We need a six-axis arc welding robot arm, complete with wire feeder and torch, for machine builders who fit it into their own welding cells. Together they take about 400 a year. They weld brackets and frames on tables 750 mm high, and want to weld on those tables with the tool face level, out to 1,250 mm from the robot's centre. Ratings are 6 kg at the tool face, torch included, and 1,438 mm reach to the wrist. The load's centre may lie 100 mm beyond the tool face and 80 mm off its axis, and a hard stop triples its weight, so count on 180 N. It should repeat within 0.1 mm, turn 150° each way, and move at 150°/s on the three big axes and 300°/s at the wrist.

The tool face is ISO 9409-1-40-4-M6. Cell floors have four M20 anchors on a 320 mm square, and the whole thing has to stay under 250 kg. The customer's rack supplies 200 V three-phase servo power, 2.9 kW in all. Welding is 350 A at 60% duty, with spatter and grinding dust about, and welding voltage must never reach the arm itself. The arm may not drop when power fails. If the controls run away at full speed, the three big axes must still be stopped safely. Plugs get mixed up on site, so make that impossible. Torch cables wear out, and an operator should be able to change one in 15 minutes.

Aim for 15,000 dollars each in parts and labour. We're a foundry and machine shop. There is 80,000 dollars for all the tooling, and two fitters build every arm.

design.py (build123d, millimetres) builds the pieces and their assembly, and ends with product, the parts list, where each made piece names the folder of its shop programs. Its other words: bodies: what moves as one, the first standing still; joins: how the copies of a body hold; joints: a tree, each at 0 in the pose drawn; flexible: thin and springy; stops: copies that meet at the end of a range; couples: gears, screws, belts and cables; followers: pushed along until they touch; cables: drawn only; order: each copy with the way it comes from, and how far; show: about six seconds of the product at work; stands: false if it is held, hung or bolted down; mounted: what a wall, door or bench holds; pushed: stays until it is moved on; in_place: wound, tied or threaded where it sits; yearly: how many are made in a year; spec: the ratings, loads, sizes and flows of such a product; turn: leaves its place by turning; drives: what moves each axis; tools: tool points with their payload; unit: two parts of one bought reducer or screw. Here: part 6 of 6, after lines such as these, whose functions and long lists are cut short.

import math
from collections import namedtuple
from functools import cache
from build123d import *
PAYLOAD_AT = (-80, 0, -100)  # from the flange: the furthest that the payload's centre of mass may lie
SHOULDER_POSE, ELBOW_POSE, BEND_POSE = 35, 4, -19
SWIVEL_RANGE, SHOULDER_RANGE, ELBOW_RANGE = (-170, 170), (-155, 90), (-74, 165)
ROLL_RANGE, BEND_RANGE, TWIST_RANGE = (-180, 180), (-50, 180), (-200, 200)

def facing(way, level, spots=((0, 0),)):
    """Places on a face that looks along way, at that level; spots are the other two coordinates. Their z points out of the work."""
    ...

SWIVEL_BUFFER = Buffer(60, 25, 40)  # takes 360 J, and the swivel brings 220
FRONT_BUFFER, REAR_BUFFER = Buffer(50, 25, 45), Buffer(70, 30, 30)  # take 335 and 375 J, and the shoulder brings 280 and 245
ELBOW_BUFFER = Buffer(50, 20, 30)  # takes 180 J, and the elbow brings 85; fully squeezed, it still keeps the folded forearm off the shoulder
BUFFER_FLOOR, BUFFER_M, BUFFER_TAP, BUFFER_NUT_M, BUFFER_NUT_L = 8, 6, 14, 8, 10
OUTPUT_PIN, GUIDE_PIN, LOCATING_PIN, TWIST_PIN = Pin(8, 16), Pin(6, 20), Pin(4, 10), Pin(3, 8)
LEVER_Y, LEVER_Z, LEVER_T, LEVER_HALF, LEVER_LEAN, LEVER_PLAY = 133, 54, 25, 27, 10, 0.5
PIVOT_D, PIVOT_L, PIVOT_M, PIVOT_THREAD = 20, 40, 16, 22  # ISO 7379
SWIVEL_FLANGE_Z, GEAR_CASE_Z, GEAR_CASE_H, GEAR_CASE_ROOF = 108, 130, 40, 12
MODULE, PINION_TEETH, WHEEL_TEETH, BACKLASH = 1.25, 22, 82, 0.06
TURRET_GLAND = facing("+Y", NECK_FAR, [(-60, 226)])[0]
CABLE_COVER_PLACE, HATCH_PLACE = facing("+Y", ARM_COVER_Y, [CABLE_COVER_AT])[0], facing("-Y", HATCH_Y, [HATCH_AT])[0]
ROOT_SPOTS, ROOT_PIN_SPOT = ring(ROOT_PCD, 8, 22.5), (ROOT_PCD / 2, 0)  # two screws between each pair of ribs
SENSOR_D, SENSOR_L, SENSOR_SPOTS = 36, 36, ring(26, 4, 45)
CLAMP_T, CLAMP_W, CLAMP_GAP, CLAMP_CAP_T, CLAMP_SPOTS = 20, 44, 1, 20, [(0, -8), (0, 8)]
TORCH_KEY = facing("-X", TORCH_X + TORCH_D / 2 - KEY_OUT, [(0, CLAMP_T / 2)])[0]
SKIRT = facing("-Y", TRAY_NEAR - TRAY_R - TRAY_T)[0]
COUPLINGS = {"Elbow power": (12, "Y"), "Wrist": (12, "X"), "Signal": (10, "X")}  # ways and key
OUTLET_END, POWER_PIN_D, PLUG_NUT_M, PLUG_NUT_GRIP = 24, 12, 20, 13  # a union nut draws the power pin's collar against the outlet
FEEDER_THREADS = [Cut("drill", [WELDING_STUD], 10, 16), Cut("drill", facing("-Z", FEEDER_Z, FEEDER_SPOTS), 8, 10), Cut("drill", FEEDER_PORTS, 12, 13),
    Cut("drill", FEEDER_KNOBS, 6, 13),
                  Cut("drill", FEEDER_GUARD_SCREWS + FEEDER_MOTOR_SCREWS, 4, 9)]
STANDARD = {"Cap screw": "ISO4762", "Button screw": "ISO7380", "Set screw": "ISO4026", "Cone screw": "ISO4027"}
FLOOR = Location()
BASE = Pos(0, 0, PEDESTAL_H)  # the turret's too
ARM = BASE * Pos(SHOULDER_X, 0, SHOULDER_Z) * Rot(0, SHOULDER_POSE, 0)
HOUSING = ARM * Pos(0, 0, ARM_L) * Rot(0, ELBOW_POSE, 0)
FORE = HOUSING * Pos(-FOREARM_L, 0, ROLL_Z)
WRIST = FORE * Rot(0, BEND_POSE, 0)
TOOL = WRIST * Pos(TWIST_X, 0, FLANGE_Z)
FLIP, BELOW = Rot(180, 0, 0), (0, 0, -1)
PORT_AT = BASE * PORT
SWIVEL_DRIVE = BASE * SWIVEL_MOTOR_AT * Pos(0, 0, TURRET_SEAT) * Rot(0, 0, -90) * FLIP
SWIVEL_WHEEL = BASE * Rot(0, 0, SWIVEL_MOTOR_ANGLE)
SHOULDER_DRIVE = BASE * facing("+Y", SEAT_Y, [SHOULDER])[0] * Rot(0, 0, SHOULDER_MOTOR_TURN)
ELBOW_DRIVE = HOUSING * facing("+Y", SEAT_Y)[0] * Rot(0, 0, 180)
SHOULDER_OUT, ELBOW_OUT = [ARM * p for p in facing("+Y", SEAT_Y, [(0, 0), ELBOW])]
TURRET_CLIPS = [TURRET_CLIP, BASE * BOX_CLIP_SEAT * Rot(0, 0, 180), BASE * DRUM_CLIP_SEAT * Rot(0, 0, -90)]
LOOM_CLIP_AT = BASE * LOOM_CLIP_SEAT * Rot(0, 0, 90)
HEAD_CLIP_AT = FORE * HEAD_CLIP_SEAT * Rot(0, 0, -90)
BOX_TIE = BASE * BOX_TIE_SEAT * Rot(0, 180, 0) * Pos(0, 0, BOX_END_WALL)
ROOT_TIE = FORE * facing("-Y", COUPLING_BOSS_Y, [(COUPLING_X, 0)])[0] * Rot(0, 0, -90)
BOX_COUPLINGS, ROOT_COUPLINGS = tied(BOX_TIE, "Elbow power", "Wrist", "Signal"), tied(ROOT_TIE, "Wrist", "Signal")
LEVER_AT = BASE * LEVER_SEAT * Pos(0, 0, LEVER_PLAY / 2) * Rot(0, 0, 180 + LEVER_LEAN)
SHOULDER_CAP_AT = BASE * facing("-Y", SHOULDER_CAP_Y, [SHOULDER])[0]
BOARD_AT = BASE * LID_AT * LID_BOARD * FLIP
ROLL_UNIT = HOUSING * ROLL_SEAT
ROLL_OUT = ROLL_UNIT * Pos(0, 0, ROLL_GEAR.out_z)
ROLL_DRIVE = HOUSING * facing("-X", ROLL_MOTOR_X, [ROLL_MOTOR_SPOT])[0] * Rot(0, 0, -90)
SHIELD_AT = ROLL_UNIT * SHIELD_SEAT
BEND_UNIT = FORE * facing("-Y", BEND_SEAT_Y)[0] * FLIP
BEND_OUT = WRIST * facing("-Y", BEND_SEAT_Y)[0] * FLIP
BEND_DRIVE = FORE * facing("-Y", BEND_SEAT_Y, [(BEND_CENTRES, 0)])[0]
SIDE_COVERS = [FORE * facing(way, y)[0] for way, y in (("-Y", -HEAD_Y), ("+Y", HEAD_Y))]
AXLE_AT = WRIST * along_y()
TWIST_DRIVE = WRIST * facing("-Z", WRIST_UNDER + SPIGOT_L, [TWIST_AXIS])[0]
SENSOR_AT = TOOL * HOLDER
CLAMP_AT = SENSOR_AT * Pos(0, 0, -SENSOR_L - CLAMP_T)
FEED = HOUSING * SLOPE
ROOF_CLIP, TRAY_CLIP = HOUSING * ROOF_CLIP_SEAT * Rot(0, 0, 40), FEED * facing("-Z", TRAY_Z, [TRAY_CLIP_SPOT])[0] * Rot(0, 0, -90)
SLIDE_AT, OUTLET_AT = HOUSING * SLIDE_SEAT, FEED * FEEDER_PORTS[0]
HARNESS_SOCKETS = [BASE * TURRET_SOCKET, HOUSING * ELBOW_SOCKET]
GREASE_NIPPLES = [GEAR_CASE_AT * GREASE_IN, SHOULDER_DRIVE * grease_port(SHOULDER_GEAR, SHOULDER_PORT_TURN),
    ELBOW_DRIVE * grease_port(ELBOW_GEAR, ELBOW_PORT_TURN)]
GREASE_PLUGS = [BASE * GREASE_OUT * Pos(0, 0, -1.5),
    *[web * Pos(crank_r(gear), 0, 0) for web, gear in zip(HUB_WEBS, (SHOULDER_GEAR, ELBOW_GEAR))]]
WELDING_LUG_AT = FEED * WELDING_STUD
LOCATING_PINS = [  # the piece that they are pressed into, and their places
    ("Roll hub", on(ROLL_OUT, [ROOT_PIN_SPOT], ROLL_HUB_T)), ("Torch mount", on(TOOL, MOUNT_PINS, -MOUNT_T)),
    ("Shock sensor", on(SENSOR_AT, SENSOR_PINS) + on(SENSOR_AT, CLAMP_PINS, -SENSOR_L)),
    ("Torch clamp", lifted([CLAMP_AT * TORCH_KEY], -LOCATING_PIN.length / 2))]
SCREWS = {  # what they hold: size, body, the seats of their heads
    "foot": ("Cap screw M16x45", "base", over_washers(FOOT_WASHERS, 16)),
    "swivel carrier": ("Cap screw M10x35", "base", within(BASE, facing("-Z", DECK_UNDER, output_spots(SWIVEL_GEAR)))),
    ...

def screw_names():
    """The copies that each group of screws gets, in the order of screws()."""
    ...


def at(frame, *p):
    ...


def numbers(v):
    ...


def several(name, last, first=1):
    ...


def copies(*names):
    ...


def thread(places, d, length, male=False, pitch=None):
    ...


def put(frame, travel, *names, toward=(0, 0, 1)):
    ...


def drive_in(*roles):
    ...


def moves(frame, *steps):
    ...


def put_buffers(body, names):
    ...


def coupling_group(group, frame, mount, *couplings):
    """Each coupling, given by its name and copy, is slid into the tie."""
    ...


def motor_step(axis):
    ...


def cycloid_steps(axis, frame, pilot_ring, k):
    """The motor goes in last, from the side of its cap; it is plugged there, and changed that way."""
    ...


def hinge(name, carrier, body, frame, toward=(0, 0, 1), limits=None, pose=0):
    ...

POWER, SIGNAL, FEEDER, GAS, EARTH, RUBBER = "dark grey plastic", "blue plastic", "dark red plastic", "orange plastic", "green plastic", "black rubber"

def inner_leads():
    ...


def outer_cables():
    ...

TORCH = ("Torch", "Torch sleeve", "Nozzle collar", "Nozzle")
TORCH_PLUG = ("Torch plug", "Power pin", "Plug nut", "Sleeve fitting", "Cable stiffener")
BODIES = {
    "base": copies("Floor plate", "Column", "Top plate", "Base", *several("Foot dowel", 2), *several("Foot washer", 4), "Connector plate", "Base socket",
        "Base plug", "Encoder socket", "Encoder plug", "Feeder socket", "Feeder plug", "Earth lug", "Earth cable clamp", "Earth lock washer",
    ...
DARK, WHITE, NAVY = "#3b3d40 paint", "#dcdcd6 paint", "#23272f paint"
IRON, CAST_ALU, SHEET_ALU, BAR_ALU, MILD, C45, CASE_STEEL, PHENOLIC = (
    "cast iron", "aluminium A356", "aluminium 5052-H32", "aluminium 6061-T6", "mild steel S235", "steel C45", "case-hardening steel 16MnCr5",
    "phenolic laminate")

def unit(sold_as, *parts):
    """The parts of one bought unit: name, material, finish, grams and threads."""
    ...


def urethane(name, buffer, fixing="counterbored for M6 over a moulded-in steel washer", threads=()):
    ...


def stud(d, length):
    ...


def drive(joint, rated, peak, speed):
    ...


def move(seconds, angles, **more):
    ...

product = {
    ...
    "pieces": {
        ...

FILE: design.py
        **{piece: entry for name, (ways, key) in COUPLINGS.items() for piece, entry in unit(
            f"latching in-line connector, 3 mm pitch, {ways} crimp contacts in two rows, key {key}, 600 V 8.5 A",
            (f"{name} socket", "PA6", "black plastic", 4), (f"{name} plug", "PA6", "black plastic", 3)).items()},
        **unit("nylon tie mount with an M5 nut in its foot, and cable tie 4.8 x 160",
            ("Turret tie mount", "PA6", "black plastic", 4, thread(facing("-Z", 0), 5, 9))),

        **unit("nylon tie mount with an M5 nut in its foot, and cable tie 4.8 x 120",
            ("Forearm tie mount", "PA6", "black plastic", 4, thread(facing("-Z", 0), 5, 9))),
        **unit("cushioned steel cable clip DIN3016, 10 mm, band 12 wide, M5", ("Conduit clip", "steel", "zinc steel", 6.5)),
        **unit("cushioned steel cable clip DIN3016, 5 mm, band 12 wide, M5", ("Earth cable clamp", "steel", "zinc steel", 4.8)),
        "Eye grommet": {"bought": "split rubber grommet, bore 19, for a 22 mm hole in a 14 mm wall", "material": "rubber", "finish": RUBBER,
            "grams": 3.5, "flexible": True},
        **unit("screw plug DIN908 M12x1.5, steel, hexagon socket 6", ("Screw plug", "steel", WHITE, 13.4, stud(12, 12))),
        **urethane("Swivel buffer", SWIVEL_BUFFER, "with a moulded-in M8 nut plate", thread(facing("-Z", 0), BUFFER_NUT_M, BUFFER_NUT_L)),
        **urethane("Front buffer", FRONT_BUFFER), **urethane("Rear buffer", REAR_BUFFER), **urethane("Stop buffer", ELBOW_BUFFER),
        **unit("shoulder screw 20 x 40, M16, ISO 7379, 12.9",
            ("Shoulder screw", "alloy steel 12.9", "blackened steel", 198, thread(facing("+Z", -4.8), PIVOT_M, PIVOT_THREAD - 4.8, True))),
        **unit("eye bolt DIN580 M10, 230 kg, steel C15E, zinc-plated", ("Lifting eye", "steel", "zinc steel", 93, stud(10, 17))),
        **unit("eye bolt DIN580 M8, 140 kg, steel C15E, zinc-plated", ("Tray eye", "steel", "zinc steel", 48, stud(8, 13))),
        **unit("four-roll wire drive with straightener, terminal box, welding terminal and a gas way through its valve seat to the outlet",
            ("Feeder body", "aluminium", "aluminium", 1500, [t for cut in FEEDER_THREADS for t in thread(cut.places, cut.size, cut.depth)])),
        **unit("pancake gear motor for the wire drive, 24 V 80 W, with encoder", ("Feeder motor", "steel", "black paint", 1250)),
        **unit("screw-in solenoid valve for shielding gas, 24 V 5 W, M12 x 1.5", ("Gas valve", "brass", "black plastic", 130, stud(12, 8))),
        **unit("gear guard for the four-roll drive", ("Feeder guard", "PC", "#7d93a8 plastic", 150)),
        **unit("torch adapter for the wire feeder, M12 x 1.5 to M20 x 1.5",
            ("Feeder outlet", "brass", "brass", 60, stud(12, 10) + thread(facing("+Z", OUTLET_END), PLUG_NUT_M, 15, True))),
        **unit("quick coupling for the wire conduit, M12 x 1.5", ("Feeder inlet", "brass", "brass", 130, stud(12, 10))),
        **unit("feed roll pressure adjuster, M6", ("Pressure knob", "steel", "black plastic", 24, stud(6, 10))),
        **unit("power pin of the 350 A torch cable with its union nut, sleeve and stiffener", ("Torch plug", "PA6", "#b5303c plastic", 200),
            ("Power pin", "brass", "brass", 27), ("Sleeve fitting", "brass", "brass", 18), ("Cable stiffener", "PA6", RUBBER, 70),
            ("Plug nut", "brass", "brass", 58, thread(facing("-Z", OUTLET_END - PLUG_NUT_GRIP), PLUG_NUT_M, 15))),
        **unit("air-cooled MIG/MAG robot torch 350 A 60%, with an insulated, keyed 22 mm shank", ("Torch", "copper", "black plastic", 520),
            ("Torch sleeve", PHENOLIC, "black plastic", 70), ("Nozzle collar", "brass", "brass", 20), ("Nozzle", "copper", "nickel", 65)),
        **unit("torch shock sensor 24 V, two-wire",
            ("Shock sensor", "aluminium", "aluminium", 210,
                thread(facing("+Z", 0, SENSOR_SPOTS), 4, 10) + thread(facing("-Z", -SENSOR_L, CLAMP_SPOTS), 5, 12))),
        "Foot dowel": {"bought": "ISO2338 10x30"}, "Foot washer": {"bought": "ISO7089 M16"}, "Stud washer": {"bought": "ISO7089 M10"},
        "Feeder washer": {"bought": "ISO7093 M8"}, **unit("conical lock washer DIN6796 M10", ("Stud lock washer", "spring steel", "zinc steel", 6.4)),
        **{name: {"bought": f"ISO2338 {pin.d}x{pin.length}"}
            for name, pin in (("Output pin", OUTPUT_PIN), ("Guide pin", GUIDE_PIN), ("Locating pin", LOCATING_PIN), ("Twist pin", TWIST_PIN))},
        **unit("diamond locating pin, hardened, shank 4 m6 x 5, head 3.97 x 4.5", ("Diamond pin", "tool steel", "ground steel", 0.8)),
        **unit("steel spacer 4.3 x 8 x 2, zinc-plated", ("Lid spacer", "steel", "zinc steel", 0.6)),
        **unit("toothed lock washer DIN6798 A M5", ("Earth lock washer", "spring steel", "zinc steel", 0.3)),
        "Nut": {"bought": "ISO4032 M8"}, "Flange pin": {"bought": "ISO2338 6x10"},
        **{size: {"bought": f"{STANDARD[size.rpartition(' ')[0]]} {size.rpartition(' ')[2]}"} for size, _, _ in SCREWS.values()},
        **unit("set screw with cone point ISO4027 M8x16, 45H", ("Cone screw M8x16", "steel", "blackened steel", 4.7, stud(8, 13))),
    },
    "bodies": {body: names + [name for role, group in screw_names().items() if SCREWS[role][1] == body for name in group]
        for body, names in BODIES.items()},
    "joins": [
        ["Column-1", "Floor plate-1", "weld"], ["Column-1", "Top plate-1", "weld"],  # MAG fillet welds all round
        ["Fork bearing inner ring-1", "Stub axle-1", "press"], ["Axle liner-1", "Stub axle-1", "press"],
        ["Circlip-1", "Stub axle-1", "snap"], *[["Turret tie mount-1", f"{name} socket-1", "tie"] for name in BOX_COUPLINGS],
        *[["Forearm tie mount-1", f"{name} socket-2", "tie"] for name in ROOT_COUPLINGS],
        # The seal is sold oversize, and the pins are m6 in H7 holes; all are drawn at their nominal size
        ["Lip seal-1", "Gear case-1", "press"], ["Flange pin-1", "Torch mount-1", "press"],
        ["Diamond pin-1", "Roll hub-1", "press"], ["Diamond pin-2", "Wrist body-1", "press"],
        *[[pin, "Top plate-1", "press"] for pin in several("Foot dowel", 2)],
        *[[pin, "Belt slide-1", "press"] for pin in several("Guide pin", 2)], ["Twist pin-1", "Twist reducer output-1", "press"],
        *[[f"Output pin-{k}", host, "press"]
            for k, host in enumerate(copies("Swivel reducer carrier", "Shoulder reducer output", "Elbow reducer output"), 1)],
        *[[f"Locating pin-{k}", f"{host}-1", "press"] for k, host in enumerate([host for host, places in LOCATING_PINS for _ in places], 1)],
    ],
    "joints": [
        hinge("swivel", "base", "turret", BASE * Pos(0, 0, SWIVEL_FLANGE_Z), limits=SWIVEL_RANGE),
        hinge("shoulder", "turret", "lower arm", ARM, (0, 1, 0), SHOULDER_RANGE, SHOULDER_POSE),
        hinge("elbow", "lower arm", "elbow housing", HOUSING, (0, 1, 0), ELBOW_RANGE, ELBOW_POSE),
        hinge("roll", "elbow housing", "forearm", ROLL_OUT, limits=ROLL_RANGE),
        hinge("bend", "forearm", "wrist", WRIST, (0, 1, 0), BEND_RANGE, BEND_POSE),
        hinge("twist", "wrist", "tool", TOOL, limits=TWIST_RANGE),  # with the wrist folded, the controller keeps the torch cable off the forearm
        hinge("swivel input", "turret", "swivel input", SWIVEL_WHEEL * Pos(0, 0, GEAR_CASE_Z)),
        hinge("swivel rotor", "turret", "swivel rotor", SWIVEL_DRIVE, BELOW),
        hinge("shoulder rotor", "turret", "shoulder rotor", SHOULDER_DRIVE), hinge("elbow rotor", "elbow housing", "elbow rotor", ELBOW_DRIVE),
        hinge("roll input", "elbow housing", "roll input", ROLL_UNIT), hinge("roll rotor", "elbow housing", "roll rotor", ROLL_DRIVE),
        hinge("bend input", "forearm", "bend input", BEND_UNIT), hinge("bend rotor", "forearm", "bend rotor", BEND_DRIVE, BELOW),
        hinge("twist rotor", "wrist", "twist rotor", TWIST_DRIVE, BELOW),
        hinge("stop lever", "base", "stop lever", LEVER_AT, limits=(-LEVER_LEAN, LEVER_LEAN), pose=LEVER_LEAN),
    ],
    "stops": [{"joint": "stop lever", "at": angle, "between": ["Stop lever-1", f"Swivel buffer-{k}"]} for k, angle in ((1, 0), (2, -2 * LEVER_LEAN))],
    "followers": [{"joint": "stop lever", "between": copies("Stop lever", "Turret"), "pushed": True}],
    "couples": [
        {"follows": "swivel input", "drive": "swivel", "ratio": 32.54, "between": copies("Swivel reducer input", "Swivel reducer carrier"), "unit": True},
        {"follows": "swivel rotor", "drive": "swivel input", "ratio": -WHEEL_TEETH / PINION_TEETH, "between": copies("Pinion", "Centre gear")},
        {"follows": "shoulder rotor", "drive": "shoulder", "ratio": 121, "between": copies("Shoulder input gear", "Shoulder reducer output"),
            "unit": True},
        {"follows": "elbow rotor", "drive": "elbow", "ratio": -121, "between": copies("Elbow input gear", "Elbow reducer output"), "unit": True},
        {"follows": "roll input", "drive": "roll", "ratio": -80, "between": copies("Roll reducer input", "Roll reducer output"), "unit": True},
        {"follows": "roll rotor", "drive": "roll input", "between": copies("Roll motor pulley", "Roll pulley"), "belt": "Roll belt-1"},
        {"follows": "bend input", "drive": "bend", "ratio": -80, "between": copies("Bend reducer input", "Bend reducer output"), "unit": True},
        {"follows": "bend rotor", "drive": "bend input", "between": ["Bend pulley-2", "Bend pulley-1"], "belt": "Bend belt-1"},
        {"follows": "twist rotor", "drive": "twist", "ratio": -50, "between": copies("Twist wave generator", "Twist reducer output"), "unit": True},
    ],
    # Motor torque x ratio x efficiency (0.8 cycloidal, 0.7 strain wave, 0.96 a belt), or the reducer's own limit where that is lower
    "drives": [drive("swivel", 230, 690, 170), drive("shoulder", 400, 1029, 190), drive("elbow", 154, 460, 190), drive("roll", 30, 90, 370),
        drive("bend", 24, 51, 375), drive("twist", 5.4, 16, 600)],
    # The payload, of which the torch is a part, at its furthest asks 16.5 N m of the roll and the bend, and 4.7 N m of the twist.
    # The controller sets the acceleration to suit.
    "tools": [{"on": "Tool flange-1", "at": numbers(at(TOOL, *PAYLOAD_AT)), "payload_kg": 6}],
    # The controller and the welder stand in their own rack. The two-channel stop chain there cuts the amplifiers and the brake supply, and ends the
    # arc. The base's three sockets differ in size, so that no plug fits another's.
    # Servo power, 200 V three-phase from six amplifiers, and 24 V 3 A for the six brakes: the base socket, with two contacts to each of the shoulder's
    # phases; then leads to the swivel motor (12 A peak, 0.75 mm2), the shoulder motor (22 A, 1.5 mm2) and, by two couplings under the lid, to the
    # turret's harness socket (2 x 12 x 0.5 mm2).
    # Encoders, 5 V 1 A and six RS-485 pairs, which also report the thermal protectors: the encoder socket, then the encoder board, which adds the
    # 3.6 V backup rail and feeds the swivel and shoulder encoders and the harness socket.
    # Feeder: the welder's feed amplifier (motor 24 V 4 A, encoder 5 V 0.1 A) and gas output (valve 24 V 0.2 A), and the stop chain's input for the shock
    # sensor (24 V 10 mA): ten cores from the feeder socket, by the third coupling under the lid, to the harness socket.
    # The harness, with separately screened power, encoder and feeder cores, takes 53 of the 55 contacts, two to each of the elbow's phases. It is
    # clipped to the outside of the lower arm, and comes off with both plugs on.
    # From the elbow's socket go power-and-brake leads (6 x 0.5 mm2) and encoder leads to the elbow (9 A) and roll (5 A) motors and, by the two
    # couplings in the forearm's root, to the bend (5 A) and twist (3.3 A) motors; and two leads to the feeder's terminal box, for its motor and for its
    # encoder, the gas valve and the shock sensor.
    # Inside the arm the leads are loose ETFE cores in greased braid. Each loom is made and tested on the bench with its flange socket on. Its slim plugs
    # (21 mm at most over their corners) are drawn through the guard tube one after another, and it is clamped and plugged before the covers go on.
    # Welding current, 350 A at 36 V on 70 mm2: from the welder over the outrigger, round the turret, along the lower arm and under the tray to the
    # feeder's lug, and by the torch cable to the torch. The work's return lead belongs to the cell.
    # Earth: 6 mm2 to the base's own screw. Each motor lead has an earth core as thick as its phases, which bonds that motor's link through seats that
    # are masked from paint; the harness's screen bonds turret and elbow housing a second time by its sockets. No lead runs inside the lower arm.
    # Fuses and breakers are in the controller.
    # Shielding gas, 20 l/min at 3 bar: a 6 mm hose through the base's gland, the swivel and the turret's gland, then beside the welding cable to the
    # feeder, its valve, the torch cable and the nozzle. The hoses are drawn as cables, without their 4 mm bore
    "cables": inner_leads() + outer_cables(),
    "order": [
        {"put": ["Floor plate-1"]}, put(FLOOR, 30, "Column"), put(FLOOR, 30, "Top plate"), put(FLOOR, 20, *several("Foot dowel", 2)),
        {"group": "base and turret", "steps": [
            {"put": copies("Swivel reducer case", "Swivel reducer carrier", "Swivel reducer input")}, put(BASE, 20, "Centre gear"),
            *drive_in("centre gear"),
            put(BASE, 30, "Swivel O-ring"), put(BASE, 40, "Gear case"), put(BASE, 15, "Lip seal"),
            put(BASE, 180, "Turret"), *drive_in("swivel case"), put(BASE, 10, "Output pin", "Swivel output O-ring", toward=BELOW),
            put(BASE, 80, "Base", toward=BELOW), *drive_in("swivel carrier"),
            {"group": "guard tube", "steps": [{"put": ["Swivel guard tube-1"]}, put(BASE, 90, "Guard tube O-ring")]},
            put(BASE, 180, "@guard tube", toward=BELOW), *drive_in("guard tube"), put(LOOM_CLIP_AT, 60, "Loom clip"), *drive_in("loom clip")]},
        put(BASE, 30, "@base and turret"), put(BASE, 10, *several("Foot washer", 4)), *drive_in("foot"),
        put(LEVER_AT, 30, *several("Swivel buffer", 2)), *drive_in("swivel buffers"), put(LEVER_AT, 30, "Stop lever"), put(LEVER_AT, 65, "Shoulder screw"),
        {"put": ["Loom clamp-1"], "path": [[70, -30, 0], [0, 0, 120]]}, *drive_in("turret loom"), put(BASE * TURRET_GLAND, 10, "Small gland-4"),
        *put_buffers("turret", ["Front buffer", "Rear buffer"]), put(HARNESS_SOCKETS[0], 20, "Turret socket"), *drive_in("turret socket"),
        {"group": "swivel motor", "steps": [motor_step("Swivel"), put(SWIVEL_DRIVE, 35, "Small pilot O-ring"), put(SWIVEL_DRIVE, 35, "Pinion"),
            *drive_in("pinion")]},
        {"put": ["@swivel motor"], "path": [[0, 0, 76], [35, 0, 0], [0, 0, 150]]},
        *drive_in("swivel motor"),
        coupling_group("box couplings", BOX_TIE, "Turret tie mount", *[(name, 1) for name in BOX_COUPLINGS]),
        {"put": ["@box couplings"], "path": [[-20, 0, 0], [0, 0, 100]]}, *drive_in("box couplings"),
        put(GREASE_NIPPLES[0], 30, "Grease nipple"), put(GREASE_PLUGS[0], 30, "Grease plug"),
        put(PORT_AT, 20, "Connector plate"), *drive_in("connector plate"),
        put(PORT_AT, 25, "Base socket", "Encoder socket", "Feeder socket"), *drive_in("base sockets"),
        put(PORT_AT, 10, "Small gland", "Earth lug", "Earth cable clamp"), put(PORT_AT, 10, "Earth lock washer"), *drive_in("earth", "earth clip"),
        *cycloid_steps("Shoulder", SHOULDER_DRIVE, "Large pilot O-ring", 2),
        {"group": "lower arm", "steps": [{"put": ["Lower arm-1"]}, put(ARM * HATCH_PLACE, 25, *several("Screw plug", 2)),
            put(SHOULDER_OUT, 65, "Shoulder output O-ring", "Elbow output O-ring", toward=BELOW),
            put(SHOULDER_OUT, 25, *several("Grease plug", 3, 2))]},
        put(SHOULDER_OUT, 80, "@lower arm"), put(SHOULDER_OUT, 20, "Shoulder clamp ring"), *drive_in("shoulder output"),
        {"group": "elbow", "steps": [
            {"put": ["Elbow housing-1"]}, *cycloid_steps("Elbow", ELBOW_DRIVE, "Small pilot O-ring-2", 3),
            {"group": "roll reducer", "steps": [{"put": copies("Roll reducer case", "Roll reducer output", "Roll reducer input")},
                put(ROLL_UNIT, 15, "Roll pulley", toward=BELOW), *drive_in("roll pulley"),
                {"put": ["Roll belt-1"], "in_place": "wound"},  # both belts are endless, and are laid over their pulleys slack
                put(SHIELD_AT, 25, "Pulley shield"), *drive_in("pulley shield")]},
            put(ROLL_UNIT, 70, "@roll reducer"), *drive_in("roll case"),
            {"group": "roll hub", "steps": [{"put": ["Roll hub-1"]}, put(ROLL_UNIT, 10, "Diamond pin-1", toward=BELOW),
                put(ROLL_UNIT, 10, "Locating pin")]},
            put(ROLL_UNIT, 15, "@roll hub"), *drive_in("roll hub"),
            put(ROLL_UNIT, 90, "Roll guard tube"), *drive_in("roll guard"),
            {"group": "roll motor", "steps": [motor_step("Roll"), put(ROLL_DRIVE, 95, "Roll motor bracket"), *drive_in("roll motor"),
                put(ROLL_DRIVE, 25, "Roll motor pulley"), *drive_in("roll motor pulley")]},
            {"put": ["@roll motor"], "turn": {"at": numbers(at(HOUSING, -123, 0, 200)), "axis": [0, -1, 0], "angle": 15},
                "path": moves(HOUSING, (8, 0, 22), (40, 0, 58), (20, 0, 60))},  # nose first through the hatch, and into the slack belt
            {"group": "belt slide", "steps": [{"put": ["Belt slide-1"]}, put(SLIDE_AT, 10, *several("Guide pin", 2), toward=BELOW)]},
            put(SLIDE_AT, 20, "@belt slide"), *drive_in("roll bracket", "belt wedge"),
            {"put": ["Wrist loom clamp-1"], "path": moves(FEED, (0, -10, 0), (0, 0, 50))}, *drive_in("wrist loom"),
            put(HARNESS_SOCKETS[1], 20, "Harness socket"), *drive_in("elbow housing socket"),
            *put_buffers("elbow housing", several("Stop buffer", 2))]},
        put(ELBOW_OUT, 90, "@elbow", toward=BELOW), put(ELBOW_OUT, 20, "Elbow clamp ring"), *drive_in("elbow output"),
        {"group": "wrist", "steps": [
            {"put": ["Wrist body-1"]}, put(BEND_OUT, 10, "Diamond pin-2", toward=BELOW),
            {"group": "twist motor", "steps": [motor_step("Twist"), put(TWIST_DRIVE, 20, "Twist wave generator"), *drive_in("wave generator"),
                put(TWIST_DRIVE, 25, "Twist motor plate"), *drive_in("twist motor")]},
            {"group": "twist reducer", "steps": [{"put": copies("Twist reducer case", "Twist reducer output")}, put(TWIST_DRIVE, 10, "Twist pin")]},
            put(TWIST_DRIVE, 95, "@twist motor"), put(TWIST_DRIVE, 20, "@twist reducer"), *drive_in("twist case"),
            put(TWIST_DRIVE, 10, "Tool flange"), *drive_in("tool flange")]},
        {"group": "stub axle", "steps": [{"put": ["Stub axle-1"]}, put(AXLE_AT, 15, "Fork bearing outer ring", "Fork bearing inner ring"),
            put(AXLE_AT, 10, "Circlip"), put(AXLE_AT, 35, "Axle liner")]},
        {"group": "bend motor", "steps": [motor_step("Bend"), put(BEND_DRIVE, 30, "Bend motor plate"), *drive_in("bend motor"),
            put(BEND_DRIVE, 25, "Bend pulley-2"), *drive_in("bend motor pulley")]},
        {"group": "bend reducer", "steps": [{"put": copies("Bend reducer case", "Bend reducer output", "Bend reducer input")},
            put(BEND_DRIVE, 25, "Bend pulley-1"), *drive_in("bend pulley")]},
        {"group": "forearm", "steps": [
            {"put": ["Forearm-1"]}, put(FORE, 90, "@wrist", toward=(-1, 0, 0)), put(BEND_DRIVE, 30, "@bend reducer"), *drive_in("bend case"),
            put(AXLE_AT, 35, "@stub axle"), *drive_in("stub axle"),
            put(BEND_DRIVE, 120, "@bend motor"), {"put": ["Bend belt-1"], "in_place": "wound"}, *drive_in("bend plate"),
            coupling_group("root couplings", ROOT_TIE, "Forearm tie mount", *[(name, 2) for name in ROOT_COUPLINGS]),
            put(FORE, 100, "@root couplings", toward=(1, 0, 0)), *drive_in("coupling"), put(HEAD_CLIP_AT, 10, "Head clip"), *drive_in("head clip")]},
        put(ROLL_UNIT, 20, "@forearm"),
        *[{"put": [name], "path": moves(ROLL_OUT, (0, 0, 24), (*spot, 0))} for name, spot in zip(screw_names()["forearm root"], ROOT_SPOTS)],
        put(SIDE_COVERS[0], 25, "Side cover-1"), put(SIDE_COVERS[1], 25, "Side cover-2"), put(WRIST, 25, "Wrist cap"),
        *drive_in("side covers", "wrist cap"), put(HARNESS_SOCKETS[0], 15, "Harness angle plug"), put(HARNESS_SOCKETS[1], 15, "Harness plug"),
        put(SHOULDER_OUT, 10, "Arm cover", *several("Hub cover", 2), *several("Twin clip", 2)), *drive_in("arm cover", "hub covers"),
        {"put": several("Harness clip", 2), "path": moves(ARM, (-5, 0, 0), (0, 30, 0))}, *drive_in("arm clips"),
        put(SHOULDER_CAP_AT, 50, "Shoulder cap", "Elbow cap", "Arm hatch", "Outrigger", "Rating plate", "Screw plug-3"),
        *drive_in("shoulder cap", "elbow cap", "hatch", "outrigger", "rating plate"),
        *[put(place, 10, f"Cable clip-{k}") for k, place in enumerate(TURRET_CLIPS, 1)], *drive_in("turret clips"),
        put(ROOF_CLIP, 10, "Twin clip-3"), *drive_in("roof clip"),
        {"group": "lid", "steps": [{"put": ["Motor lid-1"]}, put(BOARD_AT, 15, "Encoder board"), *drive_in("board")]},
        put(BASE, 30, "Lid gasket"), put(BASE, 10, *several("Lid spacer", 4)), put(BASE, 30, "@lid"), *drive_in("lid"),
        put(BASE, 20, *several("Lifting eye", 2)),
        put(HOUSING, 10, *several("Small gland", 3, 2), toward=(1, 0, 0)), put(FEED, 10, "Housing cover"), put(FEED, 10, *several("Tray post", 4)),
        {"group": "tray", "steps": [{"put": ["Feeder tray-1"]}, put(FEED, 15, "Tray eye"), put(TRAY_CLIP, 10, "Twin clip-4"), *drive_in("tray clip"),
            put(FEED, 30, "Nut", toward=BELOW), put(FEED * SKIRT, 10, "Skirt plate"), *drive_in("skirt plate"),
            put(FEED, 10, "Conduit rest", toward=(1, 0, 0)), *drive_in("conduit rest"), put(FEED, 10, "Conduit clip"), *drive_in("conduit clip")]},
        put(FEED, 35, "@tray"), *drive_in("tray"),
        put(FEED, 70, "Feeder insulator"), put(FEED, 70, "Feeder body"), put(FEED, 20, "Feeder motor", toward=(0, 1, 0)),
        put(FEED, 35, "Feeder guard", toward=(0, -1, 0)), *drive_in("feeder motor", "feeder guard"),
        put(FEED, 12, *several("Pressure knob", 2)), put(FEED, 12, "Gas valve", toward=(0, -1, 0)),
        put(FEED, 12, "Feeder outlet", toward=(-1, 0, 0)), put(FEED, 12, "Feeder inlet", toward=(1, 0, 0)),
        put(FEED, 15, *several("Insulating bush", 2), toward=BELOW), put(FEED, 10, *several("Feeder washer", 2), toward=BELOW), *drive_in("feeder"),
        put(WELDING_LUG_AT, 10, "Welding lug"), put(WELDING_LUG_AT, 15, "Stud washer"), put(WELDING_LUG_AT, 15, "Stud lock washer"),
        *drive_in("welding stud"),
        {"group": "cable support", "steps": [{"put": ["Support rod-1"]}, put(HOUSING, 12, "Cable eye")]},
        put(ROLL_UNIT, 28, "@cable support"), *drive_in("rod"), put(OUTLET_AT, 25, *TORCH_PLUG),
        put(HOUSING, 25, "Eye grommet"), put(HOUSING, 20, "Eye cap"), *drive_in("eye cap"),
        {"group": "torch mount", "steps": [{"put": ["Torch mount-1"]}, put(TOOL, 10, "Flange pin"), put(TWIST_DRIVE, 10, *several("Locating pin", 3, 2))]},
        put(TWIST_DRIVE, 10, "@torch mount"), *drive_in("torch mount"),
        {"group": "torch holder", "steps": [{"put": ["Shock sensor-1"]}, put(SENSOR_AT, 10, *several("Locating pin", 5, 4)),
            put(SENSOR_AT, 10, *several("Locating pin", 7, 6), toward=BELOW), put(SENSOR_AT, 10, "Angle bracket"), *drive_in("shock sensor"),
            put(SENSOR_AT, 10, "Torch clamp", toward=BELOW), *drive_in("torch clamp"), put(CLAMP_AT * TORCH_KEY, 20, "Locating pin-8")]},
        put(TWIST_DRIVE, 20, "@torch holder"), *drive_in("angle bracket"), put(SENSOR_AT, 30, *TORCH, toward=(-1, 0, 0)),
        put(SENSOR_AT, 20, "Clamp cap", toward=(-1, 0, 0)), *drive_in("clamp cap"),
        put(PORT_AT, 20, "Base plug", "Encoder plug", "Feeder plug"),
    ],
    "show": [
        move(1.1, (-18, -7.4, -56.2, 4.2, 82.5, -10)),  # over the start of the seam
        move(0.4, (-17.7, -11.7, -59.8, 4.5, 90.4, -10)),  # down, and strike the arc
        move(0.5, (-10.1, -6, -64.4, 12.7, 91, 0), steady=True),  # 560 mm along a straight seam
        move(0.5, (-1.9, -3.4, -66.9, 21, 92.2, 10), steady=True),
        move(0.5, (6.8, -4.6, -66.9, 29.7, 94.6, 20), steady=True),
        move(0.5, (15.8, -9.4, -64.5, 39.1, 98.1, 30), steady=True),
        move(0.4, (7.8, -21.3, -48.8, 37.9, 68.2, 55)),  # round the corner, with the wire's tip at rest
        move(0.5, (7.9, -3.6, -61.7, 36.9, 62.3, 55), steady=True),  # the short side
        move(0.3, (5.7, -1.9, -53.6, 35.5, 50.4, 55)),  # lift off
        move(0.9, (45, -20, -15, 0, 125, -60)),  # hold the nozzle out to be cleaned
        move(0.9, (0, 0, 0, 0, 0, 0)),
    ],
    "stands": False,
    "mounted": ["Floor plate-1"],  # on four M20 floor anchors, which come with the site
    "spec": {
        "grams": 226000,
        "volts": 200, "watts": 2900,
        "loads": [{"on": "Tool flange-1", "newtons": 180, "way": list(BELOW), "at": numbers(at(TOOL, *PAYLOAD_AT))}],  # the payload at 3 g
    },
}
